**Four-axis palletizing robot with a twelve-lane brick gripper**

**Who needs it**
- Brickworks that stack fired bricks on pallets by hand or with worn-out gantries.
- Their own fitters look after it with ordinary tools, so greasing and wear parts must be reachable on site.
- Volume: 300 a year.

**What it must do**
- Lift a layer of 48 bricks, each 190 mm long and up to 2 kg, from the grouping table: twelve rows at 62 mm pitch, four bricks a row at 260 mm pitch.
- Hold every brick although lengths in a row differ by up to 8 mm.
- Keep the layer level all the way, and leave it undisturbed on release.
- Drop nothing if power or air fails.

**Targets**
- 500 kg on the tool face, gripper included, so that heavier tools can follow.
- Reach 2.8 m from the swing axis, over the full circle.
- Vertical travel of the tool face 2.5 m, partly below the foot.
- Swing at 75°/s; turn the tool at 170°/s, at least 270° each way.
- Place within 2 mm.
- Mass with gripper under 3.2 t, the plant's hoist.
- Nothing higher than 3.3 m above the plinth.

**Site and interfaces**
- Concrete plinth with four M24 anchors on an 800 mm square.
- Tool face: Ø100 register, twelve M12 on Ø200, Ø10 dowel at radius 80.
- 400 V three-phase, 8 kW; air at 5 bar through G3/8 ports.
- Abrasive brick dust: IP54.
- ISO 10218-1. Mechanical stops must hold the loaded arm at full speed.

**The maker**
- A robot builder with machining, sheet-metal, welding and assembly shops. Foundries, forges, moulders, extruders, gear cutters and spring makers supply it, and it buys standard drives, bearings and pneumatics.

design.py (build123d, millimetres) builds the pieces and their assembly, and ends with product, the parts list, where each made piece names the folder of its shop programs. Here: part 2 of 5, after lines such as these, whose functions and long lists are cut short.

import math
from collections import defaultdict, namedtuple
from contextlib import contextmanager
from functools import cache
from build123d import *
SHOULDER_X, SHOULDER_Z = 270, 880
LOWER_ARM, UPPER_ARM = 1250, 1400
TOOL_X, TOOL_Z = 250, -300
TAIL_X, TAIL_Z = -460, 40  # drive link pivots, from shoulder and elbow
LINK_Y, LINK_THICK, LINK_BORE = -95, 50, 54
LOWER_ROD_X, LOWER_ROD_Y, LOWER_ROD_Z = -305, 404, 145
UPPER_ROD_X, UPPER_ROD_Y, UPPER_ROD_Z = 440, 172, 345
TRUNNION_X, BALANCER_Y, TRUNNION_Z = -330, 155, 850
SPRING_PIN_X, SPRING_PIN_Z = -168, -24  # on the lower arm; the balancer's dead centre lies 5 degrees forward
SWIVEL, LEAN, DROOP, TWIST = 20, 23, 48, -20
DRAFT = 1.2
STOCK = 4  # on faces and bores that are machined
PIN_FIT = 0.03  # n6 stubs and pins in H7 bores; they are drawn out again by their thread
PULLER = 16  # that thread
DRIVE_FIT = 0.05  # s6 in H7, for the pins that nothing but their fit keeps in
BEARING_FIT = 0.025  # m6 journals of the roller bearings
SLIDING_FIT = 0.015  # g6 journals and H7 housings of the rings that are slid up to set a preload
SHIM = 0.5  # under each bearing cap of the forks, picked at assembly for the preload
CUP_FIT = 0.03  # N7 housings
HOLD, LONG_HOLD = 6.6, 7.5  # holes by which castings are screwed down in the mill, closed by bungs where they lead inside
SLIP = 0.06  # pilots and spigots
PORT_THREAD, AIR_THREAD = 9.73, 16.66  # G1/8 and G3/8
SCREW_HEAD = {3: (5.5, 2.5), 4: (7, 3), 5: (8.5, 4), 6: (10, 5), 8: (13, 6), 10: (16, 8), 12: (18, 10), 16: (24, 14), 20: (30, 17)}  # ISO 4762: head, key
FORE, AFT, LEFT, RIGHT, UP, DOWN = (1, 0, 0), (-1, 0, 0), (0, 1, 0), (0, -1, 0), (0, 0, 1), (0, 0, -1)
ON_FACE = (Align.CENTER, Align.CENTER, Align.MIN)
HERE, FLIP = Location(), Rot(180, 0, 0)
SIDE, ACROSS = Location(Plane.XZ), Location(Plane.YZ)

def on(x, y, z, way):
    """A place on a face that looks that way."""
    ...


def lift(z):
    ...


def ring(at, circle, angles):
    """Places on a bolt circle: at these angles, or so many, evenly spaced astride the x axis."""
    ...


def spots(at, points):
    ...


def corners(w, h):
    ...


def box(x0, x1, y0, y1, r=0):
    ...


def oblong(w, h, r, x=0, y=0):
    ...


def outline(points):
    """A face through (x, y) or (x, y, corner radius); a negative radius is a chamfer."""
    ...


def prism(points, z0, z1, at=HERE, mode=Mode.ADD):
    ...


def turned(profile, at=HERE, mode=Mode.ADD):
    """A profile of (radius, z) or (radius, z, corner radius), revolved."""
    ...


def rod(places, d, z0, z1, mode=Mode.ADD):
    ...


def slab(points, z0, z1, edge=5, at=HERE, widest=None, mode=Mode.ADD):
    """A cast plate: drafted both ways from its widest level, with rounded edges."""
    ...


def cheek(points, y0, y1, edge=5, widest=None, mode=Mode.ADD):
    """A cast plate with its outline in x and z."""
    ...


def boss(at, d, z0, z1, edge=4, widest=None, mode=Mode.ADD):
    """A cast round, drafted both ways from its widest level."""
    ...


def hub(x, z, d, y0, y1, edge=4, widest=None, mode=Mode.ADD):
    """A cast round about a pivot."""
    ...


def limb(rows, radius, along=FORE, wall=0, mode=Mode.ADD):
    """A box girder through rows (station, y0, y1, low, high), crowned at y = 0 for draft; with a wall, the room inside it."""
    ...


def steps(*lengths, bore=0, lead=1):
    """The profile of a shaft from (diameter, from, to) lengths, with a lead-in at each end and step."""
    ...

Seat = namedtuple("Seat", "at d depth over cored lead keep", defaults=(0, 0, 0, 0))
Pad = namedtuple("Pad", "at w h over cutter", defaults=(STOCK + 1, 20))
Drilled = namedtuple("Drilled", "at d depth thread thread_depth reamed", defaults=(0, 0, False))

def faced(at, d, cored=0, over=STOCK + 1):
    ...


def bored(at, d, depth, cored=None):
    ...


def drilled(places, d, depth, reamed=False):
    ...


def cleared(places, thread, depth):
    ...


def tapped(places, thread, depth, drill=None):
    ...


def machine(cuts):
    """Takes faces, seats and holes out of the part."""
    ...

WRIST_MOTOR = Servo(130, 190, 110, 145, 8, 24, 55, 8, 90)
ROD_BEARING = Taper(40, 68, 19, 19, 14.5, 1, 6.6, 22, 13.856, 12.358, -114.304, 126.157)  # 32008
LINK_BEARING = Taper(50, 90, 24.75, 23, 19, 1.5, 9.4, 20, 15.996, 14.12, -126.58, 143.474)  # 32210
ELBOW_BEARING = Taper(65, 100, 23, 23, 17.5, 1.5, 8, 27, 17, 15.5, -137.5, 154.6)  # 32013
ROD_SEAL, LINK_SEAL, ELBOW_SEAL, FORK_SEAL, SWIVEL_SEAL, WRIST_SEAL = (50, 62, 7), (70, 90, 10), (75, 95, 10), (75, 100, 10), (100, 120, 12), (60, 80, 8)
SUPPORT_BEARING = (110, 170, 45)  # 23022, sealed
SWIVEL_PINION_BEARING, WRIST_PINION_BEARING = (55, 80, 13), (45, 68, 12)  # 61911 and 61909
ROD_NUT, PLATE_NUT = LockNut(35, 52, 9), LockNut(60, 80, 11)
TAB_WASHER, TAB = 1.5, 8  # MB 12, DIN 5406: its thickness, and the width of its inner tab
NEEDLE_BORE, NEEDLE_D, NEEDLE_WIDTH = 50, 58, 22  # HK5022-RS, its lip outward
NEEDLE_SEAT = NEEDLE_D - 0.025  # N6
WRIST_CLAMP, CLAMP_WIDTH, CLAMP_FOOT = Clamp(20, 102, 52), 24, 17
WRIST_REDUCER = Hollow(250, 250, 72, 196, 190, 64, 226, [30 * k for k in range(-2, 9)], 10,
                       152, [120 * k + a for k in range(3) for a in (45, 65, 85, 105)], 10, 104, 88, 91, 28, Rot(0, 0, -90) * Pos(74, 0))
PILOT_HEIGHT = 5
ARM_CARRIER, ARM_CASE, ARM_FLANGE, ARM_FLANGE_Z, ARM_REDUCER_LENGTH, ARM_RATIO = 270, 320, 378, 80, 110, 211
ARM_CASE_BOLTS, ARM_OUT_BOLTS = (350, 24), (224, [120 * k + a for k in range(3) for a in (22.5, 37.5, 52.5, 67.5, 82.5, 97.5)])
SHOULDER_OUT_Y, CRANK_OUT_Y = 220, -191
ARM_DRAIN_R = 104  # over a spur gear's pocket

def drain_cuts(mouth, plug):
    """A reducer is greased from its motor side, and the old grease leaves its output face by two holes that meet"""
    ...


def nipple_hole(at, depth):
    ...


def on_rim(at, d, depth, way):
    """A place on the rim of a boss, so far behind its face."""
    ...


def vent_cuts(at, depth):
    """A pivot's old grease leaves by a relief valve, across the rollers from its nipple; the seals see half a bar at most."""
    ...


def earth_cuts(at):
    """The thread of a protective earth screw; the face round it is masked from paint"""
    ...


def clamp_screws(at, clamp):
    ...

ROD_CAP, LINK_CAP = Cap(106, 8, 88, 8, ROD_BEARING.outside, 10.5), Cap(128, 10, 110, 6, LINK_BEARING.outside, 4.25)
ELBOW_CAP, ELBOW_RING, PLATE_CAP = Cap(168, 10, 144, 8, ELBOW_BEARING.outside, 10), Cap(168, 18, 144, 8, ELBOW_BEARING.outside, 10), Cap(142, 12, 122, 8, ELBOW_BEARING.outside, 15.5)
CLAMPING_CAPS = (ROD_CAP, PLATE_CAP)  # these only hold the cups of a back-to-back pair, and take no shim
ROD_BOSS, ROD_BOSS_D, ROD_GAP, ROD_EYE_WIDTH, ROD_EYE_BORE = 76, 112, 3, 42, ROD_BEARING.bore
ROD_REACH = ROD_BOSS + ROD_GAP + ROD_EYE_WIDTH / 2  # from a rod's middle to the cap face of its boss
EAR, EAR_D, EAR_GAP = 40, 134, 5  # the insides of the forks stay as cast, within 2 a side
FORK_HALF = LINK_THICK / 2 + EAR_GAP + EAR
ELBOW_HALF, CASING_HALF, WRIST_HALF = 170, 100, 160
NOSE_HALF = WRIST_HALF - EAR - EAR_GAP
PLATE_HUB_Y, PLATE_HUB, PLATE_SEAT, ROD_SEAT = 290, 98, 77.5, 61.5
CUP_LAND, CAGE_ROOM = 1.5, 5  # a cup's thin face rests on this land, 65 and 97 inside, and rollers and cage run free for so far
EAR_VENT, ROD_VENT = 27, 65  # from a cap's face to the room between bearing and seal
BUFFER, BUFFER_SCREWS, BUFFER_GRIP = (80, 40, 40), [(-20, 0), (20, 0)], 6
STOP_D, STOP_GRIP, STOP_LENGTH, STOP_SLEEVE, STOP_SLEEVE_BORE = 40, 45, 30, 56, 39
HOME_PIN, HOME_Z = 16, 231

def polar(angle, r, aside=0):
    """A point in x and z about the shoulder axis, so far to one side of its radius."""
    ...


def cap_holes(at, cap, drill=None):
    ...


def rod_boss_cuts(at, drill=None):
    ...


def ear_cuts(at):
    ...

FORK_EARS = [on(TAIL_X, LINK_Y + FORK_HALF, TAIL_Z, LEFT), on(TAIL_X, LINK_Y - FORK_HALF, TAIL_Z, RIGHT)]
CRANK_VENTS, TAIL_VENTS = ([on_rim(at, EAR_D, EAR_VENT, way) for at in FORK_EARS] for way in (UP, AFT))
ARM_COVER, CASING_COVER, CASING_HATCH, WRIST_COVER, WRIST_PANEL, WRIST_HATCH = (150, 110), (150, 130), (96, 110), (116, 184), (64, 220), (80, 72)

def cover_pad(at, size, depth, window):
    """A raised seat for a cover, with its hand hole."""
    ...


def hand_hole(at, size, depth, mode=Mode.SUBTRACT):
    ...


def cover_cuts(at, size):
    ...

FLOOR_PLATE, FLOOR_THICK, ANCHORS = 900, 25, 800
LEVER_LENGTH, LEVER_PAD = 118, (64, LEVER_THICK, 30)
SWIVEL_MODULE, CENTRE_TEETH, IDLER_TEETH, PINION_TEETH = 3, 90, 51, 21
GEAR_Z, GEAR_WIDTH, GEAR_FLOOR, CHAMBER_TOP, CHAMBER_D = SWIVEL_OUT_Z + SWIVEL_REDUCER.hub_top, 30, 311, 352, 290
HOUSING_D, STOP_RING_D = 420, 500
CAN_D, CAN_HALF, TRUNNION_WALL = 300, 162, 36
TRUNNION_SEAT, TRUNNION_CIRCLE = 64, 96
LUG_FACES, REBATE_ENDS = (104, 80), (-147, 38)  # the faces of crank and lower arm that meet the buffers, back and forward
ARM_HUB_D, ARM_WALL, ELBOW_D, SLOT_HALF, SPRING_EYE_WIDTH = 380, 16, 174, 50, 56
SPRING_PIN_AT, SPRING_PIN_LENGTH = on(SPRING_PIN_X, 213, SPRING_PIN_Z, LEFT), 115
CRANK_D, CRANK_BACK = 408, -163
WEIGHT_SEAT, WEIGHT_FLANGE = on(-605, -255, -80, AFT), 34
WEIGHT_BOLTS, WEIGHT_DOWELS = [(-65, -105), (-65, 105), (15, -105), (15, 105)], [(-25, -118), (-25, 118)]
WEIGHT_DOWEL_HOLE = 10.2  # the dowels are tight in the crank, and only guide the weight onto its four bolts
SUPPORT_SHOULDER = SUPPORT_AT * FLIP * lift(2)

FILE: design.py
CRANK_DRAIN = on(CRANK_D / 2, -177, 0, FORE)
FOLD_STOPS = [at * FLIP for at in ring(on(0, CRANK_BACK + 3, 0, RIGHT), 490, (-36, 177))]  # met by the lower arm's front and back
SLEEVE_ROOM, SLEEVE_WAY = STOP_SLEEVE + 12, 2 * STOP_LENGTH + 8
FOLD_BORES = [at * lift(-STOP_GRIP) * FLIP for at in FOLD_STOPS]


def fork_ears():
    for at in FORK_EARS:
        boss(at, EAR_D, -EAR, STOCK, 3, -EAR / 2)


def cast_crank():
    with BuildPart() as crank:
        hub(0, 0, CRANK_D, -236, CRANK_BACK, 5)
        back, front = LUG_FACES
        prism([polar(back, 185), (*polar(back, 300), 8), (*polar(back - 5, 335), 20), (*polar(front + 5, 335), 20), (*polar(front, 300), 8), polar(front, 185)], 167, 249, SIDE)  # stop lug
        rod(SIDE, HOUSING_D + 6, 236, 250, Mode.SUBTRACT)
        cheek(box(-40, 20, 258, 318, 8), -255, -241, 4, -255, Mode.SUBTRACT)
        cheek([(185, -20), (240, -85, 20), (240, -172, 30), (195, -205, 60), (112, -245, 12), (70, -170)], -207, -166, 5)
        limb([(-590, -198, -128, -212, -20), (-420, -198, -128, -180, -38), (-275, -207, -140, -168, -5), (-190, -207, -164, -174, -5), (-60, -207, -166, -188, -5)], 8)
        limb([(-380, -174, -150, -60, 70), (-300, -207, -162, -60, 92), (-100, -207, -164, -60, 172)], 6)  # web that spreads the drive link's offset pull round the hub
        limb([(-470, -160, -127, -60, 98), (-385, -162, -127, -60, 78), (-240, -204, -158, -60, 22), (-180, -205, -168, -60, 30)], 6)
        cheek([(-470, 98), (-250, 12, 15), (-250, -62, 15), (-440, -100, 30), (-500, 0)], -62, -30, 5)  # inner side of the fork
        cheek([(-338, 38, 8), (-256, 6, 12), (-256, -56, 12), (-436, -94, 12), (-440, -42, 8), (-386, -12, 30)], -175, -50, 0)  # bridge
        cheek([(-338, 16, 8), (-280, -6, 8), (-280, -38, 8), (-375, -56, 8)], -150, -20, 5, -20, Mode.SUBTRACT)
        fork_ears()
        boss(SUPPORT_SHOULDER, SUPPORT_BEARING[0] + 16, -12, SUPPORT_BEARING[2] + STOCK, 3)
        boss(SUPPORT_SHOULDER, 64, -4, SUPPORT_BEARING[2] + 10, 12, SUPPORT_BEARING[2] + 10, Mode.SUBTRACT)
        for at in FOLD_STOPS:
            boss(at, 76, -STOP_GRIP - 2, 0, 3, -20)
            turned([(0, 0), (SLEEVE_ROOM / 2, 0, 5), (SLEEVE_ROOM / 2, SLEEVE_WAY), (0, SLEEVE_WAY)], at, Mode.SUBTRACT)
        cheek([(-420, -62, 14), (-420, -156, 14), (-300, -130, 14), (-300, -58, 14)], -215, -190, 5, -215, Mode.SUBTRACT)  # sunk panel
        slab(box(-100, 130, -140, 140, 20), -WEIGHT_FLANGE, STOCK, 3, WEIGHT_SEAT)
        slab([(-580, -195), (-580, -345), (-555, -345, 10), (-465, -195)], -92, -68, 5)  # gusset
        rod(on(0, CRANK_OUT_Y, 0, RIGHT), ARM_CASE + 12, 6 + STOCK, 60, Mode.SUBTRACT)
        rod(FORK_EARS[0], LINK_BEARING.outside - 2 * STOCK, -150, 10, Mode.SUBTRACT)
        split(bisect_by=Plane.YZ.offset(235), keep=Keep.BOTTOM)  # a flat to stand on in the mill
    return crank.part


WEIGHT_BOLT_HEADS = [at * FLIP * lift(WEIGHT_FLANGE) for at in spots(WEIGHT_SEAT, WEIGHT_BOLTS)]
CRANK_CUTS = [
    faced(on(0, CRANK_OUT_Y - 6, 0, RIGHT), ARM_CASE + 8),
    bored(on(0, CRANK_OUT_Y - 6, 0, RIGHT), ARM_CARRIER, 6, 0),
    *[cut for at in FORK_EARS for cut in ear_cuts(at)],
    faced(SUPPORT_SHOULDER * lift(SUPPORT_BEARING[2]), SUPPORT_BEARING[0] + 20, 60),
    Seat(SUPPORT_SHOULDER * lift(SUPPORT_BEARING[2]), SUPPORT_BEARING[0] + 42, SUPPORT_BEARING[2], 0.5, keep=SUPPORT_BEARING[0] + BEARING_FIT),
    Pad(WEIGHT_SEAT * Pos(15, 0), 236, 286),
    *drain_cuts(on(ARM_DRAIN_R, CRANK_OUT_Y, 0, RIGHT), CRANK_DRAIN),
    *[cut for at in FOLD_BORES for cut in (faced(at, 50, over=3), bored(at, STOP_D, STOP_GRIP + 1, 0))],
    *[cut for at in CRANK_VENTS for cut in vent_cuts(at, 24)],
    *drilled([on(0, -249, HOME_Z, RIGHT)], HOME_PIN, 84, reamed=True),
    *tapped(ring(on(0, CRANK_OUT_Y, 0, RIGHT), *ARM_OUT_BOLTS), 16, 32),
    *cleared(spots(WEIGHT_SEAT, WEIGHT_BOLTS), 20, WEIGHT_FLANGE + 3),
    *drilled(spots(WEIGHT_SEAT, WEIGHT_DOWELS), 10, WEIGHT_FLANGE + 3, reamed=True),
    *tapped(spots(WEIGHT_SEAT, [(-82, -55), (-82, 55)]), 12, WEIGHT_FLANGE + 5),  # to hold it in the mill
]


def make_crank():
    with BuildPart() as crank:
        add(cast_crank())
        machine(CRANK_CUTS)
    return crank.part


# side outlines of the counterweight: y, back, top, bottom, front
WEIGHT_ROWS = [(-150, -935, 270, -248, -600), (-162, -950, 290, -260, -590), (-215, -945, 400, -268, -515), (-310, -907, 398, -270, -517), (-410, -845, 395, -268, -519),
               (-500, -770, 392, -266, -521), (-585, -690, 285, -260, -526), (-600, -665, 255, -244, -540)]
# 455 kg and 3,170 N m about the shoulder. The foundry pours no wall over 60, so the weight is cored, and its room filled with steel shot in resin
WEIGHT_WALL, WEIGHT_ROOM = 53, [(-212, -875, 330), (-250, -865, 346), (-470, -745, 340), (-550, -691, 260)]
WEIGHT_HOLDS = [on(x, y, z, AFT) for x, y in ((-915, -290), (-927, -260)) for z in (-40, -115)]


def weight_outline(y, back, top, bottom, front):
    seat = min(WEIGHT_SEAT.position.X + STOCK + 4 - abs(y + 215) * math.tan(math.radians(DRAFT)), front - 12)
    depth = seat - back
    return SIDE * lift(-y) * outline([(seat, bottom, 18), (seat, 85, 20), (front, 175, 30), (front, top, 22), (back + 0.3 * depth, top, 25), (back, 110, 300), (back, bottom + 0.33 * depth, 25)])


def weight_room(shrink=0):
    front, bottom = WEIGHT_SEAT.position.X - WEIGHT_WALL - shrink, shrink - 205
    with BuildPart() as room:
        loft([SIDE * lift(-y) * outline([(front, bottom, 8), (front, 100 + shrink, 20), (front + 80, 195 + shrink, 20), (front + 80, top - shrink, 12), ((back + front) / 2 - 10 + shrink, top - shrink, 12),
                                         (back + shrink, 80, 60), (back + shrink, bottom + 0.3 * (front - back), 12)]) for y, back, top in WEIGHT_ROOM], ruled=True)
    return room.part


def make_weight_fill():
    return weight_room(0.5)


def cast_counterweight():
    with BuildPart() as weight:
        loft([weight_outline(*row) for row in WEIGHT_ROWS], ruled=True)
        add(weight_room(), mode=Mode.SUBTRACT)
        prism(box(-62, 20, -72, 72, 30), -40, 75, WEIGHT_SEAT, Mode.SUBTRACT)
        split(bisect_by=Plane.YZ.offset(-940))  # a flat to stand on in the mill
    return weight.part


COUNTERWEIGHT_CUTS = [
    Pad(WEIGHT_SEAT * Pos(15, 0) * FLIP, 240, 290, 12),
    *tapped(spots(WEIGHT_SEAT * FLIP, WEIGHT_BOLTS), 20, 40, 46),
    *drilled(spots(WEIGHT_SEAT * FLIP, WEIGHT_DOWELS), WEIGHT_DOWEL_HOLE, 12),
    *tapped([Pos(x, y, 400) for x in (-560, -710) for y in (-260, -400)], 12, 24),  # for lifting eyes
    *drilled([at * lift(3) for at in WEIGHT_HOLDS], LONG_HOLD, 90),
]


def make_counterweight():
    with BuildPart() as weight:
        add(cast_counterweight())
        machine(COUNTERWEIGHT_CUTS)
    return weight.part


# ================================================================ drive link, lying flat, about its lower pin
LINK_OUTLINE = [(-50, -32), (56, 20), (0, 165, 200), (-110, 350, 250), (-110, 850, 80), (-48, 935, 60), (-48, 1020, 60), (0, 1090, 100), (56, LOWER_ARM - 24), (-50, LOWER_ARM + 34), (-255, 990, 260), (-255, 290, 300)]
LINK_EYES, LINK_CORED = [Pos(0, y) for y in (0, LOWER_ARM)], LINK_BORE - 10

def cast_drive_link():
    with BuildPart() as link:
        slab(LINK_OUTLINE, 2 - LINK_THICK / 2, LINK_THICK / 2 - 2, 7)
        for at in LINK_EYES:
            boss(at, 128, -LINK_THICK / 2 - STOCK, LINK_THICK / 2 + STOCK, 3, 0)
        for at, d in [(Pos(-110, 950), 50), *[(at, LINK_CORED) for at in LINK_EYES]]:
            turned([(0, -35), (d / 2 + 1.5, -35), (d / 2, 0), (d / 2 + 1.5, 35), (0, 35)], at, Mode.SUBTRACT)
    return link.part


DRIVE_LINK_CUTS = [
    *[faced(at * side * lift(LINK_THICK / 2), 132, LINK_CORED) for at in LINK_EYES for side in (HERE, FLIP)],
    *[bored(at * lift(LINK_THICK / 2), LINK_BORE, LINK_THICK + 0.5, LINK_CORED) for at in LINK_EYES],
    *tapped([Pos(-228, y, LINK_THICK / 2 - 2) for y in (425, 625, 825)], 8, 16, LINK_THICK),  # the outer two are there to hold it in the mill
]


def make_drive_link():
    with BuildPart() as link:
        add(cast_drive_link())
        machine(DRIVE_LINK_CUTS)
    return link.part


# ================================================================ upper arm: elbow casing and forearm, about the elbow axis
ARM_JOINT, FOREARM_FLANGE, UPPER_WALL = on(290, 0, 98, FORE), 20, 14
ARM_JOINT_BOLTS, ARM_JOINT_DOWELS = [(y, z) for y in range(-68, 69, 34) for z in (-87, 87)], [(-78, 0), (78, 0)]
CASING_ROWS = [(TAIL_X, -161, -29, -8, 100), (-390, -161, -27, 0, 124), (-270, -146, 62, 14, 166), (-150, -97, 97, 26, 200), (130, -97, 97, 0, 201), (220, -97, 97, -2, 201), (275, -92, 92, -2, 201)]
CASING_SLOT = [(-215, -41, 40), (165, -41, 25), (165, 41, 25), (-215, 41, 40)]  # for the harness; its rear end stays off the loop when the arms stand open
CASING_COVER_AT = on(170, -102, 98, RIGHT)
CASING_HUBS = [on(0, CASING_HALF, 0, LEFT), on(0, -CASING_HALF, 0, RIGHT)]
# One shaft runs through both hubs, so their seats, 142 apart, take its 2.8 kN m as a couple of 20 kN; the far seat is the smaller
HUB_LENGTH, SHAFT_SEATS, SHAFT_CORED = 58, (68, 66), 58
CASING_HATCH_AT, CASING_EARTH = on(205, 98, 92, LEFT), on(142, 76, 128, RIGHT)
SOCKET_SCREWS = corners(35, 35)  # of a size 24 round socket, or its blanking cap
CASING_CAP_AT = on(40, -97, 124, RIGHT)


def cast_elbow_casing():
    with BuildPart() as casing:
        limb(CASING_ROWS, 14)
        cheek([(-175, 45), (-105, 18, 60), (-62, -50), (62, -50), (100, -4, 40), (160, 15), (160, 45)], -94, 94, 6, 0)
        slab([(*p, 12) for p in corners(190, 208)], -30, STOCK, 2, ARM_JOINT)
        cover_pad(CASING_COVER_AT, CASING_COVER, 14, 0)
        cover_pad(CASING_HATCH_AT, CASING_HATCH, 14, 0)
        cheek(box(-290, -250, 10, 24, 4), -25, 25, 3)  # pad
        limb([(-310, -148, 28, 12, 150), *CASING_ROWS[2:-1], (255, -94, 94, -2, 201)], 10, wall=UPPER_WALL + 2, mode=Mode.SUBTRACT)
        for at in CASING_HUBS:
            boss(at, ELBOW_D - 6, -HUB_LENGTH, STOCK, 3, -20)
        boss(CASING_EARTH, 24, -10, 0, 2)
        hand_hole(CASING_HATCH_AT, CASING_HATCH, 30)
        prism(CASING_SLOT, -100, 60, mode=Mode.SUBTRACT)
        prism([(*p, 20) for p in corners(128, 112)], -50, 10, ARM_JOINT, Mode.SUBTRACT)
        hand_hole(CASING_COVER_AT * Pos(6, 0), (CASING_COVER[0] - 12, CASING_COVER[1]), 30)
        fork_ears()
        prism([(-560, -60), (-262, -60), (-378, 70, 40), (-385, 160), (-560, 160)], -LINK_Y - LINK_THICK / 2 - EAR_GAP, -LINK_Y + LINK_THICK / 2 + EAR_GAP, SIDE, Mode.SUBTRACT)
        rod(FORK_EARS[0], LINK_BEARING.outside - 2 * STOCK, -150, 10, Mode.SUBTRACT)
        rod(CASING_HUBS[0], SHAFT_CORED, -220, 10, Mode.SUBTRACT)
    return casing.part


ELBOW_CASING_CUTS = [
    *[cut for at, d in zip(CASING_HUBS, SHAFT_SEATS) for cut in (faced(at, ELBOW_D, SHAFT_CORED), bored(at, d, HUB_LENGTH + 2, SHAFT_CORED))],
    *[cut for at in FORK_EARS for cut in ear_cuts(at)],
    *cover_cuts(CASING_COVER_AT, CASING_COVER),
    *cover_cuts(CASING_HATCH_AT, CASING_HATCH),
    *[cut for at in TAIL_VENTS for cut in vent_cuts(at, 24)],
    *earth_cuts(CASING_EARTH),
    *[Pad(on(ARM_JOINT.position.X + 11, -way[1], ARM_JOINT.position.Z, way), 22, 236, 97) for way in (LEFT, RIGHT)],  # the flange, cut with the side of the mill
    *tapped(spots(ARM_JOINT, ARM_JOINT_BOLTS), 12, 23, 27),
    *drilled(spots(ARM_JOINT, ARM_JOINT_DOWELS), 10, 12, reamed=True),
    *tapped([Pos(x, y, 201) for x, y in corners(220, 120)], 8, 21),  # for the user's valves
    *tapped(spots(CASING_CAP_AT, SOCKET_SCREWS), 4, 9),
]


def make_elbow_casing():
    with BuildPart() as casing:
        add(cast_elbow_casing())
        machine(ELBOW_CASING_CUTS)
    return casing.part


FOREARM_ROWS = [(300, -90, 90, 24, 170), (450, -88, 88, 24, 167), (600, -84, 84, 20, 151), (730, -80, 80, 5, 137), (790, -79, 79, -26, 131), (1010, -75, 75, -27, 108),
                (1120, -73, 73, -36, 95), (1300, -110, 110, -56, 73), (UPPER_ARM, -112, 112, -62, 62)]
FOREARM_COVER_AT, FOREARM_EARTH = on(872, 0, -32, DOWN), on(872, 22, 102, DOWN)
FOREARM_PADS = [(570, 160), (1065, 108)]
FOREARM_HOLDS = [Pos(x, y, z) for x, z in ((840, 126), (905, 119)) for y in (-18, 18)]
FOREARM_DOWEL_HOLES = (10, 10.1)  # one dowel locates the forearm, the other only clocks it
NOSE_FACES = [on(UPPER_ARM, NOSE_HALF, 0, LEFT), on(UPPER_ARM, -NOSE_HALF, 0, RIGHT)]


def forearm_outside():
    with BuildPart() as arm:
        limb(FOREARM_ROWS, 16)
        x, z = ARM_JOINT.position.X, ARM_JOINT.position.Z
        cheek(box(x - STOCK - 1, x + FOREARM_FLANGE + STOCK, z - 104, z + 104, 4), -94, 94, 3, 0)
        hub(UPPER_ARM, 0, 134, -NOSE_HALF - STOCK, NOSE_HALF + STOCK, 3, 0)
        x, z = FOREARM_COVER_AT.position.X, FOREARM_COVER_AT.position.Z
        cheek(box(x - 80, x + 80, z - STOCK, z + 16, 6), -59, 59, 4, 0)
        cheek(box(1200, 1275, -66, -35, 6), -60, 60, 4, 0)  # pad
        cheek(box(392, 418, 16, 36, 4), -30, 30, 3, 0)
        for x, z in FOREARM_PADS:
            cheek(box(x - 20, x + 20, z - 20, z, 5), -66, 66, 4, 0)
    return arm.part


def forearm_room():
    with BuildPart() as room:
        limb([(260, -76, 76, 28, 166), (330, -76, 76, 28, 166), *FOREARM_ROWS[1:-2], (1310, -62, 62, -54, 70)], 10, wall=UPPER_WALL)
        boss(FOREARM_EARTH, 24, -14, 0, 2, mode=Mode.SUBTRACT)
        prism(box(1295, 1500, -53, 53, 40), -90, 100)  # fork
        prism(box(UPPER_ARM + 54, 1500, -125, 125), -50, 50)  # a flat to stand on in the mill
        hand_hole(FOREARM_COVER_AT, ARM_COVER, 30, Mode.ADD)
        rod(NOSE_FACES[0], LINK_BEARING.bore - 2 * STOCK, -2 * NOSE_HALF - 25, 25)
    return room.part


FOREARM_CUTS = [
    *[cut for at in NOSE_FACES for cut in (faced(at, 138, LINK_BEARING.bore - 2 * STOCK), bored(at, LINK_BEARING.bore, 66))],
    Pad(ARM_JOINT * FLIP, 196, 214, 6),
    *cover_cuts(FOREARM_COVER_AT, ARM_COVER),
    *earth_cuts(FOREARM_EARTH),
    *[Pad(on(ARM_JOINT.position.X + FOREARM_FLANGE + 11, 0, ARM_JOINT.position.Z + way[2] * 75, way), 22, 220, 30) for way in (UP, DOWN)],  # under the screw heads
    *cleared(spots(ARM_JOINT * FLIP, ARM_JOINT_BOLTS), 12, FOREARM_FLANGE + 5),
    *[Drilled(at, d, 12, reamed=True) for at, d in zip(spots(ARM_JOINT * FLIP, ARM_JOINT_DOWELS), FOREARM_DOWEL_HOLES)],
    *tapped([Pos(x, y, z) for x, z in FOREARM_PADS for y in (-48, 48)], 8, 12),
    *drilled(FOREARM_HOLDS, HOLD, 20),
    *[hole for at in NOSE_FACES for hole in drilled(ring(at, 104, 4), 7, 70)],  # to hold it in the mill
]


def make_forearm():
    with BuildPart() as arm:
        add(forearm_outside())
        add(forearm_room(), mode=Mode.SUBTRACT)
        machine(FOREARM_CUTS)
    return arm.part


# ================================================================ triangular plate, about the elbow axis
PLATE_FRONT_BOSS = on(UPPER_ROD_X, UPPER_ROD_Y + ROD_REACH, UPPER_ROD_Z, LEFT)
PLATE_REAR_BOSS = on(LOWER_ROD_X, LOWER_ROD_Y - ROD_REACH, LOWER_ROD_Z, RIGHT)
PLATE_HUB_AT = on(0, PLATE_HUB_Y, 0, LEFT)
PLATE_VENTS = [on_rim(PLATE_HUB_AT, 148, PLATE_SEAT + 4, DOWN), on_rim(PLATE_FRONT_BOSS, ROD_BOSS_D, ROD_VENT, DOWN), on_rim(PLATE_REAR_BOSS, ROD_BOSS_D, ROD_VENT, UP)]


def cast_triangular_plate():
    with BuildPart() as plate:
        cheek([(40, -52), (UPPER_ROD_X + 30, UPPER_ROD_Z - 38), (UPPER_ROD_X - 12, UPPER_ROD_Z + 48), (-118, 236, 8), (-118, 10, 20), (-45, -48)], 212, 262, 6)
        limb([(LOWER_ROD_X, 314, 362, 96, 195), (-235, 314, 362, 66, 208), (-195, 296, 352, 48, 216), (-140, 228, 286, 22, 228), (-95, 214, 260, 4, 238)], 8)  # the tail is cranked out to the lower rod
        for y0, y1, widest in ((246, 270, 270), (204, 226, 204)):
            cheek([(95, 45, 25), (375, 285, 14), (360, 345, 14), (-78, 218, 18), (-78, 85, 18), (20, 100, 60)], y0, y1, 6, widest, Mode.SUBTRACT)
        limb([(-245, 346, 400, 100, 180), (-195, 332, 400, 78, 190), (-140, 266, 340, 54, 200), (-124, 262, 330, 50, 202)], 8, mode=Mode.SUBTRACT)
        boss(PLATE_HUB_AT, 148, -PLATE_HUB - STOCK, STOCK, 3, -53)
        for at, back in ((PLATE_FRONT_BOSS, ROD_BOSS), (PLATE_REAR_BOSS, ROD_BOSS + STOCK)):
            boss(at, ROD_BOSS_D, -back, STOCK, 3, -36)
            rod(at, ROD_SEAL[1] - 2 * STOCK, -90, 10, Mode.SUBTRACT)
        rod(PLATE_HUB_AT, ELBOW_SEAL[1] - 2 * STOCK, -110, 10, Mode.SUBTRACT)
        rod(on(75, 200, 190, LEFT), 24, 0, 70, Mode.SUBTRACT)  # for the hoist
        slab(oblong(32, 32, 4), -10, 0, 2, on(230, 218, 235, RIGHT) * Rot(0, 0, 40), -10)  # pad
    return plate.part


TRIANGULAR_PLATE_CUTS = [
    faced(PLATE_HUB_AT, 154, ELBOW_SEAL[1] - 2 * STOCK),
    bored(PLATE_HUB_AT, ELBOW_SEAL[1], PLATE_HUB + 1),
    bored(PLATE_HUB_AT, ELBOW_BEARING.outside - CUP_FIT, PLATE_SEAT, ELBOW_SEAL[1]),
    Seat(PLATE_HUB_AT * lift(-PLATE_SEAT), ELBOW_BEARING.outside - 2 * CUP_LAND, CAGE_ROOM, 0, ELBOW_SEAL[1]),
    *[cut for at in PLATE_VENTS for cut in vent_cuts(at, 28)],
    *cap_holes(PLATE_HUB_AT, PLATE_CAP),
    *rod_boss_cuts(PLATE_FRONT_BOSS, ROD_BOSS + 1),
    *rod_boss_cuts(PLATE_REAR_BOSS, ROD_BOSS + 1),
    faced(PLATE_HUB_AT * lift(-PLATE_HUB) * FLIP, 154, ELBOW_SEAL[1] - 2 * STOCK),
    faced(PLATE_REAR_BOSS * lift(-ROD_BOSS) * FLIP, ROD_BOSS_D + 6, ROD_SEAL[1] - 2 * STOCK),
]


def make_triangular_plate():
    with BuildPart() as plate:
        add(cast_triangular_plate())
        machine(TRIANGULAR_PLATE_CUTS)
    return plate.part


# ================================================================ wrist housing, about the wrist pivot
FLANGE_THICK = 28
WRIST_OUT_Z = TOOL_Z + FLANGE_THICK
WRIST_UNDER_Z, WRIST_DECK, WRIST_CHAMBER_TOP = WRIST_OUT_Z + WRIST_REDUCER.height, -130, -158
WRIST_MODULE, WRIST_GEAR_TEETH, WRIST_PINION_TEETH, WRIST_GEAR_WIDTH = 2, 80, 25, 20
WRIST_GEAR_Z = WRIST_OUT_Z + WRIST_REDUCER.hub_top
WRIST_MOTOR_SEAT = Pos(TOOL_X, -WRIST_MODULE * (WRIST_GEAR_TEETH + WRIST_PINION_TEETH) / 2, -45)
WRIST_EARS = [on(0, WRIST_HALF, 0, LEFT), on(0, -WRIST_HALF, 0, RIGHT)]
WRIST_ROD_BOSS = on(UPPER_ROD_X, UPPER_ROD_Y - ROD_REACH, UPPER_ROD_Z, RIGHT)
WRIST_COVER_AT, WRIST_PANEL_AT, WRIST_HATCH_AT = on(290, 36, 70, RIGHT), on(220, 77, 30, AFT) * Rot(0, 0, 180), on(452, 92, 160, FORE)
WRIST_CLAMP_AT = Pos(150, 0, WRIST_DECK + 2)
WRIST_NIPPLE = Pos(TOOL_X + 70, 0, WRIST_DECK + 2)
WRIST_HOLDS = [on(378, y, z, FORE) for y in (-18, 18) for z in (-108, -25)]
WRIST_FRONT_SCREWS = [on(378, y, -85, FORE) for y in (-14, 14)]  # for the user's hose clip
WRIST_UNDER = on(TOOL_X, 0, WRIST_UNDER_Z, DOWN)
WRIST_VENTS = [*[on_rim(at, EAR_D + 2, EAR_VENT, AFT) for at in WRIST_EARS], on_rim(WRIST_ROD_BOSS, ROD_BOSS_D + 4, ROD_VENT, UP)]
WRIST_PLUG, WRIST_SIDE_SCREWS = on(TOOL_X, -170, -156, RIGHT), [on(x, 119.8, 12, RIGHT) for x in (128, 152)]  # the plug vents the pinion's room while it is filled
TORQUE_ARM_AT, TORQUE_ARM_SCREWS = Pos(TOOL_X, 0, WRIST_DECK + 6), [(-48, -16), (-48, 16)]


def deck_wells(*plans):
    """Open wells that keep the deck's walls even round the gear chamber"""
    with BuildPart() as wells:
        for plan in plans:
            slab(plan, WRIST_DECK - 28, WRIST_DECK + 20, 5, widest=WRIST_DECK + 20)
        rod(WRIST_UNDER, 216, -100, 0, Mode.SUBTRACT)
    return wells.part


def cast_wrist_housing():
    front = [(378, -180), (378, 0, 60), (448, 110, 60), (448, 230, 100), (484, 325)]
    with BuildPart() as wrist:
        prism([*front, (440, 325), (426, 230, 60), (426, 116, 40), (356, 6, 40), (356, -180)], -140, 140, SIDE)  # front wall
        prism([(-100, -185), (140, -185), (140, 320), (96, 320), (88, 275, 20), (-100, -120, 20)], 300, 500, ACROSS, Mode.INTERSECT)
        cheek([(-38, -48), (122, -192, 20), *[(x + 2, z - 12 * (z < -100), *r) for x, z, *r in front], (400, 372), (335, 278, 80), (78, 70, 60), (0, 62)], 120, 147, 10)  # left wall
        cheek([(-38, -48), (122, -192, 20), (260, -192), (260, -126), (120, -126, 70), (62, 10)], -151, -122, 7)
        slab([(116, -149, 30), (382, -149, 55), (382, 145, 20), (116, 145, 30)], WRIST_UNDER_Z + 2, WRIST_DECK, 8, widest=-186)
        cheek([(58, -126), (122, -186), (150, -186), (150, -134), (80, -118, 8)], -130, 130, 0, 0)
        boss(WRIST_UNDER, 258, -10, STOCK, 0)
        cheek(box(88, 126, WRIST_UNDER_Z + 2, -150, 4), -15, 15, 3)  # lug
        add(deck_wells([(106, -120, 12), (192, -120), (192, -44), (128, -44, 8), (128, 44, 8), (225, 44), (225, 114), (106, 114, 12)], box(308, 352, -132, -16, 12)), mode=Mode.SUBTRACT)
        slab([(*p, 20) for p in corners(131, 131)], -125, STOCK, 4, WRIST_MOTOR_SEAT, -80)
        slab(box(224, 368, 40, 135, 8), WRIST_DECK - 10, 168, 6, widest=20)  # junction box
        for at, size in ((WRIST_COVER_AT, WRIST_COVER), (WRIST_PANEL_AT, WRIST_PANEL), (WRIST_HATCH_AT, WRIST_HATCH)):
            cover_pad(at, size, 18, 0)
        prism(box(242, 352, 56, 121, 8), WRIST_DECK - 6, 150, mode=Mode.SUBTRACT)
        add(deck_wells(box(243, 351, 57, 120, 8)), mode=Mode.SUBTRACT)
        hand_hole(WRIST_COVER_AT, WRIST_COVER, 30)
        hand_hole(WRIST_HATCH_AT, WRIST_HATCH, 30)
        prism(box(-24, 24, -80, 80, 8), -32, 10, WRIST_PANEL_AT, Mode.SUBTRACT)
        prism(box(248, 344, -112, -40, 16), -62, -30, SIDE, Mode.SUBTRACT)  # the user's lines come in here
        for at in WRIST_EARS:
            boss(at, EAR_D + 2, -EAR, STOCK, 3, -EAR / 2)
        boss(WRIST_ROD_BOSS, ROD_BOSS_D + 4, -ROD_BOSS, STOCK, 3, -50)
        boss(on(315, 140, 90, LEFT), 50, 0, 14, 3)
        for z in (-5, 18, -88):
            cheek(box(235, 300, z - 5, z + 5, 3), 140, 151, 2, 140)  # ribs
        slab(box(-18, 18, -38, 38, 6), -12, STOCK, 0, WRIST_CLAMP_AT, -12)
        boss(WRIST_NIPPLE, 22, -10, STOCK, 0)
        slab(box(-60, -36, -28, 28, 6), -12, 0, 0, TORQUE_ARM_AT, -12)
        rod(WRIST_EARS[0], LINK_BEARING.outside - 2 * STOCK, -340, 10, Mode.SUBTRACT)
        rod(WRIST_ROD_BOSS, ROD_SEAL[1] - 2 * STOCK, -80, 10, Mode.SUBTRACT)
        rod(Pos(UPPER_ROD_X, UPPER_ROD_Y, UPPER_ROD_Z) * Rot(0, -107, 0), 66, 64, 170, Mode.SUBTRACT)  # way for the rod with the arm raised
        turned([(0, 10), (82, 10), (82, -12), (98, -14, 6), (98, -38, 6), (28, -38), (28, -80), (0, -80)], WRIST_UNDER, Mode.SUBTRACT)
        turned([(0, 10), (48, 10), (46, -66), (38, -76), (27, -76), (27, -104), (42, -108, 6), (42, -138, 6), (0, -138)], WRIST_MOTOR_SEAT, Mode.SUBTRACT)
    return wrist.part


WRIST_HOUSING_CUTS = [
    faced(WRIST_UNDER, 264, 164),
    bored(WRIST_UNDER, WRIST_REDUCER.pilot, PILOT_HEIGHT + 1, 164),
    Seat(on(TOOL_X, 0, WRIST_CHAMBER_TOP - 5, DOWN), 172, 0, 32, 164),
    faced(on(TOOL_X, 0, WRIST_CHAMBER_TOP, DOWN), 172, 56),
    Seat(on(TOOL_X, 0, WRIST_CHAMBER_TOP, DOWN), 64, 30, 0, 56),
    bored(on(TOOL_X, 0, WRIST_CHAMBER_TOP, DOWN), WRIST_SEAL[1], WRIST_SEAL[2] + 1, 64),
    Pad(WRIST_MOTOR_SEAT, 142, 142),
    bored(WRIST_MOTOR_SEAT, WRIST_MOTOR.pilot, 6, 94),
    faced(WRIST_MOTOR_SEAT * lift(-80), 74, 54),
    Seat(WRIST_MOTOR_SEAT * lift(-80), 62, 63, 0, 0),
    bored(WRIST_MOTOR_SEAT * lift(-80), WRIST_PINION_BEARING[1] + SLIDING_FIT, 18, 62),
    Pad(WRIST_CLAMP_AT, 44, 84),
    faced(WRIST_NIPPLE, 26),
    *[cut for at in WRIST_EARS for cut in ear_cuts(at)],
    *rod_boss_cuts(WRIST_ROD_BOSS),
    *cover_cuts(WRIST_COVER_AT, WRIST_COVER),
    *cover_cuts(WRIST_PANEL_AT, WRIST_PANEL),
    *cover_cuts(WRIST_HATCH_AT, WRIST_HATCH),
    *tapped([at * FLIP for at in ring(Pos(TOOL_X, 0, WRIST_UNDER_Z), WRIST_REDUCER.case_circle, WRIST_REDUCER.case_angles)], 10, 24),
    *tapped(ring(WRIST_MOTOR_SEAT, WRIST_MOTOR.circle, 4), 8, 20),
    *tapped(clamp_screws(WRIST_CLAMP_AT, WRIST_CLAMP), 6, 16),
    *tapped([WRIST_NIPPLE], 6, 10, 32),
    *tapped([*WRIST_FRONT_SCREWS, *WRIST_SIDE_SCREWS, *spots(TORQUE_ARM_AT, TORQUE_ARM_SCREWS)], 6, 14),
    *tapped([WRIST_PLUG], PORT_THREAD, 12, 26),
    *[cut for at in WRIST_VENTS for cut in vent_cuts(at, 28)],
    *drilled([on(382, 0, -180, FORE)], 6, 10, reamed=True),
    *drilled([Pos(100, y, -118) for y in (-80, -40, 40, 80)], HOLD, 55),
    *drilled([at * lift(1) for at in WRIST_HOLDS], HOLD, 26),
]


def make_wrist_housing():
    with BuildPart() as wrist:
        add(cast_wrist_housing())
        machine(WRIST_HOUSING_CUTS)
    return wrist.part


# ================================================================ balancer, about its trunnions; z runs toward the lower arm
CAN_BACK, CAN_MOUTH, CAN_BORE, CAN_REGISTER, CAN_LID = -236, 294, 268, 273, 18
CAN_BOLTS, CAN_PLUG_BOLTS = (284, 16), (104, [0, 120, 240])
CAN_HOLE, CAN_JACKS = 54, (88, [36, 156, 276])  # for the key of the piston rod, and for three M12 screws that take the springs' force off it
CAN_SEATS = [on(0, CAN_HALF, 0, LEFT), on(0, -CAN_HALF, 0, RIGHT)]
CAN_HOLDS = [[lift(z) * at * lift(CAN_D / 2 - CAN_HALF) for z in (-130, 200)] for at in CAN_SEATS]


def balancer_can_outside():
    with BuildPart() as can:
        r = CAN_D / 2
        turned([(0, CAN_BACK - STOCK - 1), (60, CAN_BACK - STOCK + 1), (64, CAN_BACK + 3), (r, CAN_BACK + 10, 22), (r, -14), (r + 3, -10), (r + 3, 10), (r, 14), (r, CAN_MOUTH + STOCK - 1), (0, CAN_MOUTH + STOCK + 3)])
        turned([(0, -CAN_HALF - STOCK), (48, -CAN_HALF - STOCK + 1, 2), (48, CAN_HALF + STOCK - 1, 2), (0, CAN_HALF + STOCK)], on(0, 0, 0, LEFT))
    return can.part


def balancer_can_room():
    with BuildPart() as room:
        turned([(0, CAN_BACK - 50), (CAN_HOLE / 2, CAN_BACK - 50), (CAN_HOLE / 2, CAN_BACK + 19), (CAN_BORE / 2, CAN_BACK + 23, 5), (CAN_BORE / 2, CAN_MOUTH + 70), (0, CAN_MOUTH + 70)])
    return room.part


BALANCER_CAN_CUTS = [
    faced(lift(CAN_MOUTH), CAN_D + 6, CAN_BORE),
    bored(lift(CAN_MOUTH), CAN_REGISTER, 5, CAN_BORE),
    faced(lift(CAN_BACK) * FLIP, 130, CAN_HOLE, 7),
    *[cut for at in CAN_SEATS for cut in (faced(at, 102, over=6), bored(at, NEEDLE_SEAT, NEEDLE_WIDTH + 2, 0))],
    *tapped(ring(lift(CAN_MOUTH), *CAN_BOLTS), 6, 19),
    *tapped(ring(lift(CAN_BACK) * FLIP, *CAN_PLUG_BOLTS), 6, 12, 24),
    *tapped(ring(lift(CAN_BACK) * FLIP, *CAN_JACKS), 12, 25),
    *[hole for side in CAN_HOLDS for hole in drilled(side, HOLD, 20)],
]


def make_balancer_can():
    with BuildPart() as can:
        add(balancer_can_outside())
        add(balancer_can_room(), mode=Mode.SUBTRACT)
        machine(BALANCER_CAN_CUTS)
    return can.part


# ================================================================ where the links stand
BASE = lift(FLOOR_THICK) * Rot(0, 0, 180)
TURRET = BASE * Rot(0, 0, SWIVEL)
SHOULDER = TURRET * Pos(SHOULDER_X, 0, SHOULDER_Z)
LOWER, CRANK = SHOULDER * Rot(0, LEAN, 0), SHOULDER * Rot(0, DROOP, 0)
ELBOW = LOWER * lift(LOWER_ARM) * Rot(0, -LEAN, 0)
UPPER = ELBOW * Rot(0, DROOP, 0)
WRIST = UPPER * Pos(UPPER_ARM, 0) * Rot(0, -DROOP, 0)
TOOL = WRIST * Pos(TOOL_X, 0, TOOL_Z) * Rot(0, 0, TWIST + 180)
LINK = CRANK * Pos(TAIL_X, LINK_Y, TAIL_Z) * Rot(0, LEAN - DROOP, 0)
LOWER_ROD = SHOULDER * Pos(LOWER_ROD_X, LOWER_ROD_Y, LOWER_ROD_Z) * Rot(0, LEAN, 0)
UPPER_ROD = ELBOW * Pos(UPPER_ROD_X, UPPER_ROD_Y, UPPER_ROD_Z) * Rot(0, 90 + DROOP, 0)
SPRING_LINE = (Pos(SHOULDER_X - TRUNNION_X, 0, SHOULDER_Z - TRUNNION_Z) * Rot(0, LEAN, 0) * Pos(SPRING_PIN_X, 0, SPRING_PIN_Z)).position
BALANCER = TURRET * Pos(TRUNNION_X, BALANCER_Y, TRUNNION_Z) * Rot(0, math.degrees(math.atan2(SPRING_LINE.X, SPRING_LINE.Z)), 0)
PISTON = BALANCER * lift(SPRING_LINE.length)

# ================================================================ turned pieces: profiles inside
def turned_piece(profile, cuts=()):
    with BuildPart() as piece:
        turned(profile)
        machine(cuts)
    return piece.part


def counterbored(places, thread, thick):
    head = SCREW_HEAD[thread][0] + 2
    return [*[Seat(at, head, thread + 1) for at in places], *cleared(places, thread, thick + 1)]


Key = namedtuple("Key", "across depth")  # a hexagon socket for an ISO 2936 key


def socket_drilled(profile, key, end):
    """A shaft's profile, drilled for the broach at its upper (1) or lower (-1) end."""
    *outside, top, bottom = profile
    z = (top if end > 0 else bottom)[1]
    floor = z - end * (key.depth + 3)
    hole = [(key.across / 2, z), (key.across / 2, floor), (0, floor)]
    return outside + ([*hole, bottom] if end > 0 else [top, *hole[::-1]])


def cap_profile(cap, inside=None):
    wall, shim, lead = (CUP_LAND, 0, 0.3) if cap in CLAMPING_CAPS else (5, SHIM, 0.8)
    r, hollow, end = cap.seat / 2 - 0.1, cap.seat / 2 - wall, shim - cap.spigot
    outside = [(hollow, end), (r - lead, end), (r, end + lead), (r, 0), (cap.d / 2, 0), (cap.d / 2, cap.thick - 2), (cap.d / 2 - 2, cap.thick)]
    return outside + (inside or [(0, cap.thick), (0, cap.thick - 6), (hollow, cap.thick - 6)])


def cap_cuts(cap):
    return [*cleared(ring(lift(cap.thick), cap.circle, 4), cap.thread, cap.thick + 1), *tapped([lift(cap.thick)], 6, 8)]


ELBOW_RING_SEAT = ELBOW_RING.thick - ELBOW_SEAL[2] - 1
ELBOW_RING_PROFILE = cap_profile(ELBOW_RING, [(ELBOW_SEAL[1] / 2 + 1, ELBOW_RING.thick), (ELBOW_SEAL[1] / 2, ELBOW_RING.thick - 1), (ELBOW_SEAL[1] / 2, ELBOW_RING_SEAT), (ELBOW_RING.seat / 2 - 5, ELBOW_RING_SEAT)])
RING_VENT = on(-ELBOW_RING.d / 2, 0, 5, AFT)
ELBOW_RING_CUTS = [*counterbored(ring(lift(ELBOW_RING.thick), ELBOW_RING.circle, 4), ELBOW_RING.thread, ELBOW_RING.thick), *vent_cuts(RING_VENT, 40)]
# pins: z = 0 on the face that takes the cap, but for the link's pin at its middle
ROD_NUT_Z = -ROD_REACH - ROD_EYE_WIDTH / 2
# The overhung pivots have their bearings back to back: a nut draws the cones onto a spacer that is ground to the preload, and the thrust stays between the two spacers.
# With 12.7 kN in the lower rod, a 32008 (load centres 52 apart) takes 22 kN, and a 32013 of the triangular plate (72 apart) 34 kN.
ROD_BEARINGS = (-ROD_SEAT - ROD_BEARING.width + ROD_BEARING.cup, -ROD_CAP.spigot + ROD_BEARING.width - ROD_BEARING.cup)  # the backs of the cones
ROD_PIN_THREAD = (ROD_NUT.thread, ROD_NUT_Z - 10, ROD_NUT_Z + 1)
ROD_PIN_KEY = Key(17, 14)  # holds the pin while its nut is turned
ROD_PIN = socket_drilled(steps(ROD_PIN_THREAD, (32.6, ROD_NUT_Z + 1, ROD_NUT_Z + 5), (ROD_BEARING.bore - SLIDING_FIT, ROD_NUT_Z + 5, ROD_BEARINGS[1]), (ROD_SEAL[0], ROD_BEARINGS[1], 0)), ROD_PIN_KEY, 1)
ROD_COLLAR = steps((ROD_SEAL[0], -ROD_BOSS - ROD_GAP, ROD_BEARINGS[0]), bore=ROD_BEARING.bore + 0.05)


def pair_spacers(bearing, backs):
    """The rings between the cones and between the cups of a pair."""
    span = backs[0] + bearing.width, backs[1] - bearing.width
    return steps((bearing.bore + 8, *span), bore=bearing.bore + 0.2, lead=0.5), steps((bearing.outside - 0.2, *span), bore=bearing.outside - 10, lead=0.5)


ROD_SPACER, ROD_CUP_SPACER = pair_spacers(ROD_BEARING, ROD_BEARINGS)
LINK_SHOULDER, ELBOW_SHOULDER = -LINK_CAP.spigot - LINK_BEARING.width, -ELBOW_CAP.spigot - ELBOW_BEARING.width
LINK_JOURNAL, ELBOW_JOURNAL = LINK_BEARING.bore + BEARING_FIT, ELBOW_BEARING.bore + BEARING_FIT
LINK_PIN = steps((LINK_JOURNAL, 6 - FORK_HALF, -LINK_THICK / 2), (LINK_BORE + PIN_FIT, -LINK_THICK / 2, LINK_THICK / 2), (LINK_JOURNAL, LINK_THICK / 2, FORK_HALF - 6))
LINK_SPACER = steps((LINK_SEAL[0], -EAR - EAR_GAP, LINK_SHOULDER), bore=LINK_BEARING.bore + 0.2)
WRIST_STUB = steps((LINK_BEARING.bore + PIN_FIT, -104, -EAR - EAR_GAP), (LINK_SEAL[0], -EAR - EAR_GAP, LINK_SHOULDER), (LINK_JOURNAL, LINK_SHOULDER, -6))
HUB_FACES, FAR_END = (CASING_HALF - ELBOW_HALF, -CASING_HALF - ELBOW_HALF), ELBOW_CAP.spigot + 1 - 2 * ELBOW_HALF
PLATE_BEARINGS = tuple(PLATE_HUB_Y - ELBOW_HALF - seat + side * (ELBOW_BEARING.width - ELBOW_BEARING.cup) for seat, side in ((PLATE_SEAT, -1), (PLATE_CAP.spigot, 1)))
PLATE_NUT_Z = PLATE_BEARINGS[1] + TAB_WASHER
ELBOW_SHAFT_THREAD = (PLATE_NUT.thread, PLATE_BEARINGS[1] - 1, PLATE_NUT_Z + PLATE_NUT.thick + 1.5)
ELBOW_SHAFT = steps((ELBOW_JOURNAL, FAR_END, HUB_FACES[1] + 1), (SHAFT_SEATS[1] + PIN_FIT, HUB_FACES[1] + 1, HUB_FACES[0] - HUB_LENGTH), (SHAFT_SEATS[0] + PIN_FIT, HUB_FACES[0] - HUB_LENGTH, HUB_FACES[0]),
                    (ELBOW_SEAL[0], HUB_FACES[0], ELBOW_SHOULDER), (ELBOW_JOURNAL, ELBOW_SHOULDER, 2 - ELBOW_CAP.spigot), (ELBOW_BEARING.bore - SLIDING_FIT, 2 - ELBOW_CAP.spigot, PLATE_BEARINGS[1] - 4.5),
                    (57, PLATE_BEARINGS[1] - 4.5, PLATE_BEARINGS[1] - 1), ELBOW_SHAFT_THREAD)
TAB_SLOT = Pad(on(0, 26.5, PLATE_BEARINGS[1] + 8, LEFT), TAB + 1, 26, 7, TAB)
ELBOW_COLLAR = steps((FORK_SEAL[0], HUB_FACES[0], ELBOW_SHOULDER), bore=ELBOW_BEARING.bore + 0.1)
ELBOW_SPACER = steps((ELBOW_SEAL[0], -ELBOW_CAP.spigot, PLATE_BEARINGS[0]), bore=ELBOW_BEARING.bore + 0.2)

PLATE_SPACER, PLATE_CUP_SPACER = pair_spacers(ELBOW_BEARING, PLATE_BEARINGS)
TRUNNION_FLANGE = 12
TRUNNION = steps((NEEDLE_BORE, -TRUNNION_WALL - NEEDLE_WIDTH - 3, -TRUNNION_WALL - 2.5), (TRUNNION_SEAT - SLIP, -TRUNNION_WALL - 2.5, 0), (120, 0, TRUNNION_FLANGE))
TRUNNION_CUTS = [*cleared(ring(lift(TRUNNION_FLANGE), TRUNNION_CIRCLE, 4), 8, TRUNNION_FLANGE + 1),
                 *nipple_hole(lift(TRUNNION_FLANGE), 45), *drilled([lift(TRUNNION[0][1]) * FLIP], 6, 45)]  # grease goes in behind the needles, and out at their lip
SPRING_PIN = steps((NEEDLE_BORE - 0.02, -SPRING_PIN_LENGTH, -24), (NEEDLE_BORE + DRIVE_FIT, -24, 3))


def puller_cuts(profile):
    return tapped([lift(max(z for _, z in profile))], PULLER, 24)


def make_rod_cap():
    return turned_piece(cap_profile(ROD_CAP), cap_cuts(ROD_CAP))


def make_link_cap():
    return turned_piece(cap_profile(LINK_CAP), cap_cuts(LINK_CAP))


def make_elbow_cap():
    return turned_piece(cap_profile(ELBOW_CAP), cap_cuts(ELBOW_CAP))


def make_plate_cap():
    return turned_piece(cap_profile(PLATE_CAP), cap_cuts(PLATE_CAP))


def make_elbow_ring():
    return turned_piece(ELBOW_RING_PROFILE, ELBOW_RING_CUTS)


def make_rod_pin():
    with BuildPart() as pin:
        turned(ROD_PIN)
        hexagon(ROD_PIN_KEY.across + 0.1, -ROD_PIN_KEY.depth, 0, Rot(0, 0, 30), Mode.SUBTRACT)
    return pin.part


def make_link_pin():
    return turned_piece(LINK_PIN, puller_cuts(LINK_PIN))


def make_link_spacer():
    return turned_piece(LINK_SPACER)


def make_wrist_stub():
    return turned_piece(WRIST_STUB, puller_cuts(WRIST_STUB))


def make_elbow_collar():
    return turned_piece(ELBOW_COLLAR)


def make_elbow_shaft():
    return turned_piece(ELBOW_SHAFT, [TAB_SLOT, *puller_cuts(ELBOW_SHAFT)])


def make_elbow_spacer():
    return turned_piece(ELBOW_SPACER)


def make_plate_spacer():
    return turned_piece(PLATE_SPACER)


def make_plate_cup_spacer():
    return turned_piece(PLATE_CUP_SPACER)


def make_rod_collar():
    return turned_piece(ROD_COLLAR)


def make_rod_spacer():
    return turned_piece(ROD_SPACER)


def make_rod_cup_spacer():
    return turned_piece(ROD_CUP_SPACER)


def make_trunnion():
    return turned_piece(TRUNNION, TRUNNION_CUTS)


def make_spring_pin():
    return turned_piece(SPRING_PIN, puller_cuts(SPRING_PIN))


STOP_PIN = steps((STOP_D + DRIVE_FIT, -STOP_GRIP, STOP_LENGTH), lead=1.5)


def make_stop_pin():
    return turned_piece(STOP_PIN)


def block_cuts(size, screws_at):
    """The screws of a nylon stop lie deeper than it is crushed."""
    tops = spots(lift(size[2]), screws_at)
    return [*[Seat(at, 12, size[2] - BUFFER_GRIP) for at in tops], *cleared(tops, 6, size[2] + 1)]


BUFFER_CUTS, LEVER_PAD_CUTS = block_cuts(BUFFER, BUFFER_SCREWS), block_cuts(LEVER_PAD, [(0, 0)])


def stop_block(size, cuts):
    with BuildPart() as block:
        Box(*size, align=ON_FACE)
        machine(cuts)
    return block.part


def make_stop_buffer():
    return stop_block(BUFFER, BUFFER_CUTS)


def make_lever_pad():
    return stop_block(LEVER_PAD, LEVER_PAD_CUTS)


# ---------------------------------------------------------------- balancer inside; rod, eye and piston have z = 0 on the spring pin
EYE_SHANK, PISTON_Z, PISTON_THICK, PISTON_ROD_D, LID_SPIGOT, SPRING_STEP = 105, -623, 16, 50, 4, 5
ROD_BUSH = (PISTON_ROD_D, 55, 40)
Spring = namedtuple("Spring", "outer wire coils free")
# Four nested springs of peeled bar, wound right and left in turn, shot peened and preset. With the lower arm flat they give 38 kN and 6,400 N m about the shoulder,
# at 500 MPa with Wahl's factor, 35% of their strength, and are 31 to 36 mm short of solid.
SPRINGS = {"Outer spring": Spring(260, 30, 7, 504), "Inner spring": Spring(192, 22, 9.75, 502), "Core spring": Spring(140, 16, 13.75, 498), "Centre spring": Spring(100, 12, 18.25, 463)}
SPRING_SEATS = {name: k * SPRING_STEP for k, name in enumerate(SPRINGS)}  # piston and lid have a step for each, which centres the next larger
SPRING_FITTED = {name: round(CAN_MOUTH - LID_SPIGOT - SPRING_LINE.length - PISTON_Z - 2 * seat, 2) for name, seat in SPRING_SEATS.items()}
SPRING_GUIDES = [(spring.outer - 2 * spring.wire - 2, SPRING_SEATS[name], SPRING_SEATS[name] + SPRING_STEP) for name, spring in SPRINGS.items()]
# The piston lies on the rod's own head. With the springs jacked off it, the rod is drawn up in the eye by its socket to 400 N m; then both are drilled and pinned.
PISTON_HEAD, PISTON_ROD_KEY, PISTON_ROD_THREAD = (64, PISTON_Z - PISTON_THICK, PISTON_Z), Key(19, 18), (36, 6 - EYE_SHANK, 45 - EYE_SHANK)
PISTON_ROD = socket_drilled(steps(PISTON_HEAD, (PISTON_ROD_D, PISTON_Z, -EYE_SHANK), (33, -EYE_SHANK, 6 - EYE_SHANK), PISTON_ROD_THREAD, lead=1.5), PISTON_ROD_KEY, -1)
EYE_PIN_AT, EYE_PIN = on(-29, 0, -72, AFT), (8, 50)
EYE_PIN_CUTS = drilled([EYE_PIN_AT], EYE_PIN[0], 60)
PISTON_DISC = steps((CAN_BORE - 6, PISTON_Z - PISTON_THICK, PISTON_Z), *[(d, PISTON_Z + z0, PISTON_Z + z1) for d, z0, z1 in SPRING_GUIDES], bore=PISTON_ROD_D + 0.1)[:-2] + [
    (PISTON_ROD_D / 2 + 0.05, PISTON_Z + 1), (PISTON_ROD_D / 2 + 1, PISTON_Z), (PISTON_HEAD[0] / 2 + 0.5, PISTON_Z), (PISTON_HEAD[0] / 2 + 0.5, PISTON_Z - PISTON_THICK)]
BALANCER_LID = steps(*[(d, -LID_SPIGOT - z1, -LID_SPIGOT - z0) for d, z0, z1 in SPRING_GUIDES[::-1]], (CAN_REGISTER - 2 * SLIP, -LID_SPIGOT, 0), (CAN_D - 4, 0, CAN_LID))[:-2] + [
    (ROD_BUSH[1] / 2 + 1, CAN_LID), (ROD_BUSH[1] / 2, CAN_LID - 1), (ROD_BUSH[1] / 2, CAN_LID - ROD_BUSH[2]), (26, CAN_LID - ROD_BUSH[2]), (26, -LID_SPIGOT - len(SPRINGS) * SPRING_STEP)]
BALANCER_LID_CUTS = cleared(ring(lift(CAN_LID), *CAN_BOLTS), 6, CAN_LID + 1)
SPRING_EYE_FACES = [on(0, SPRING_EYE_WIDTH / 2, 0, LEFT), on(0, -SPRING_EYE_WIDTH / 2, 0, RIGHT)]
SPRING_EYE_NIPPLE = on(-46, 0, 0, AFT)  # feeds the room between the two needle bearings
SPRING_EYE_CUTS = [*nipple_hole(SPRING_EYE_NIPPLE, 20), *[faced(at, 98, NEEDLE_D - 2 * STOCK) for at in SPRING_EYE_FACES], bored(SPRING_EYE_FACES[0], NEEDLE_SEAT, SPRING_EYE_WIDTH + 0.5),
                   Pad(on(0, 0, -EYE_SHANK, DOWN), 66, 66), *tapped([on(0, 0, -EYE_SHANK, DOWN)], 36, 50), *EYE_PIN_CUTS]


def make_piston_rod():
    with BuildPart() as piston_rod:
        turned(PISTON_ROD)
        hexagon(PISTON_ROD_KEY.across + 0.1, PISTON_HEAD[1], PISTON_HEAD[1] + PISTON_ROD_KEY.depth, Rot(0, 0, 30), Mode.SUBTRACT)
        machine(EYE_PIN_CUTS)
    return piston_rod.part


def make_piston():
    return turned_piece(PISTON_DISC)


def make_balancer_lid():
    return turned_piece(BALANCER_LID, BALANCER_LID_CUTS)


def cast_spring_eye():
    with BuildPart() as eye:
        half = SPRING_EYE_WIDTH / 2
        hub(0, 0, 92, -half - STOCK, half + STOCK, 3)
        cheek(box(-29, 29, -EYE_SHANK - STOCK, -20, 3), 1 - half, half - 1, 2.5)
        r = NEEDLE_D / 2 - STOCK
        turned([(0, -40), (r + 1.5, -40), (r, 0), (r + 1.5, 40), (0, 40)], SIDE, Mode.SUBTRACT)
    return eye.part


def make_spring_eye():
    with BuildPart() as eye:
        add(cast_spring_eye())
        machine(SPRING_EYE_CUTS)
    return eye.part


def make_spring(name):
    spring = SPRINGS[name]
    return turned_piece(box(spring.outer / 2 - spring.wire, spring.outer / 2, 0, SPRING_FITTED[name]))


# ---------------------------------------------------------------- gears and sleeves of axes 1 and 4
Gear = namedtuple("Gear", "module teeth width")
SWIVEL_GEAR, IDLER, SWIVEL_PINION = Gear(SWIVEL_MODULE, CENTRE_TEETH, GEAR_WIDTH), Gear(SWIVEL_MODULE, IDLER_TEETH, GEAR_WIDTH + 3), Gear(SWIVEL_MODULE, PINION_TEETH, GEAR_WIDTH + 6)
WRIST_GEAR, WRIST_PINION = Gear(WRIST_MODULE, WRIST_GEAR_TEETH, WRIST_GEAR_WIDTH), Gear(WRIST_MODULE, WRIST_PINION_TEETH, WRIST_GEAR_WIDTH + 4)
BACKLASH, DRAW_BOLT_GRIP = 0.15, 57
IDLER_BEARING = (25, 52, 15)  # 6205
IDLER_SEAT = IDLER_BEARING[1] - 0.02  # N6


def tip(gear):
    return gear.module * (gear.teeth + 2)
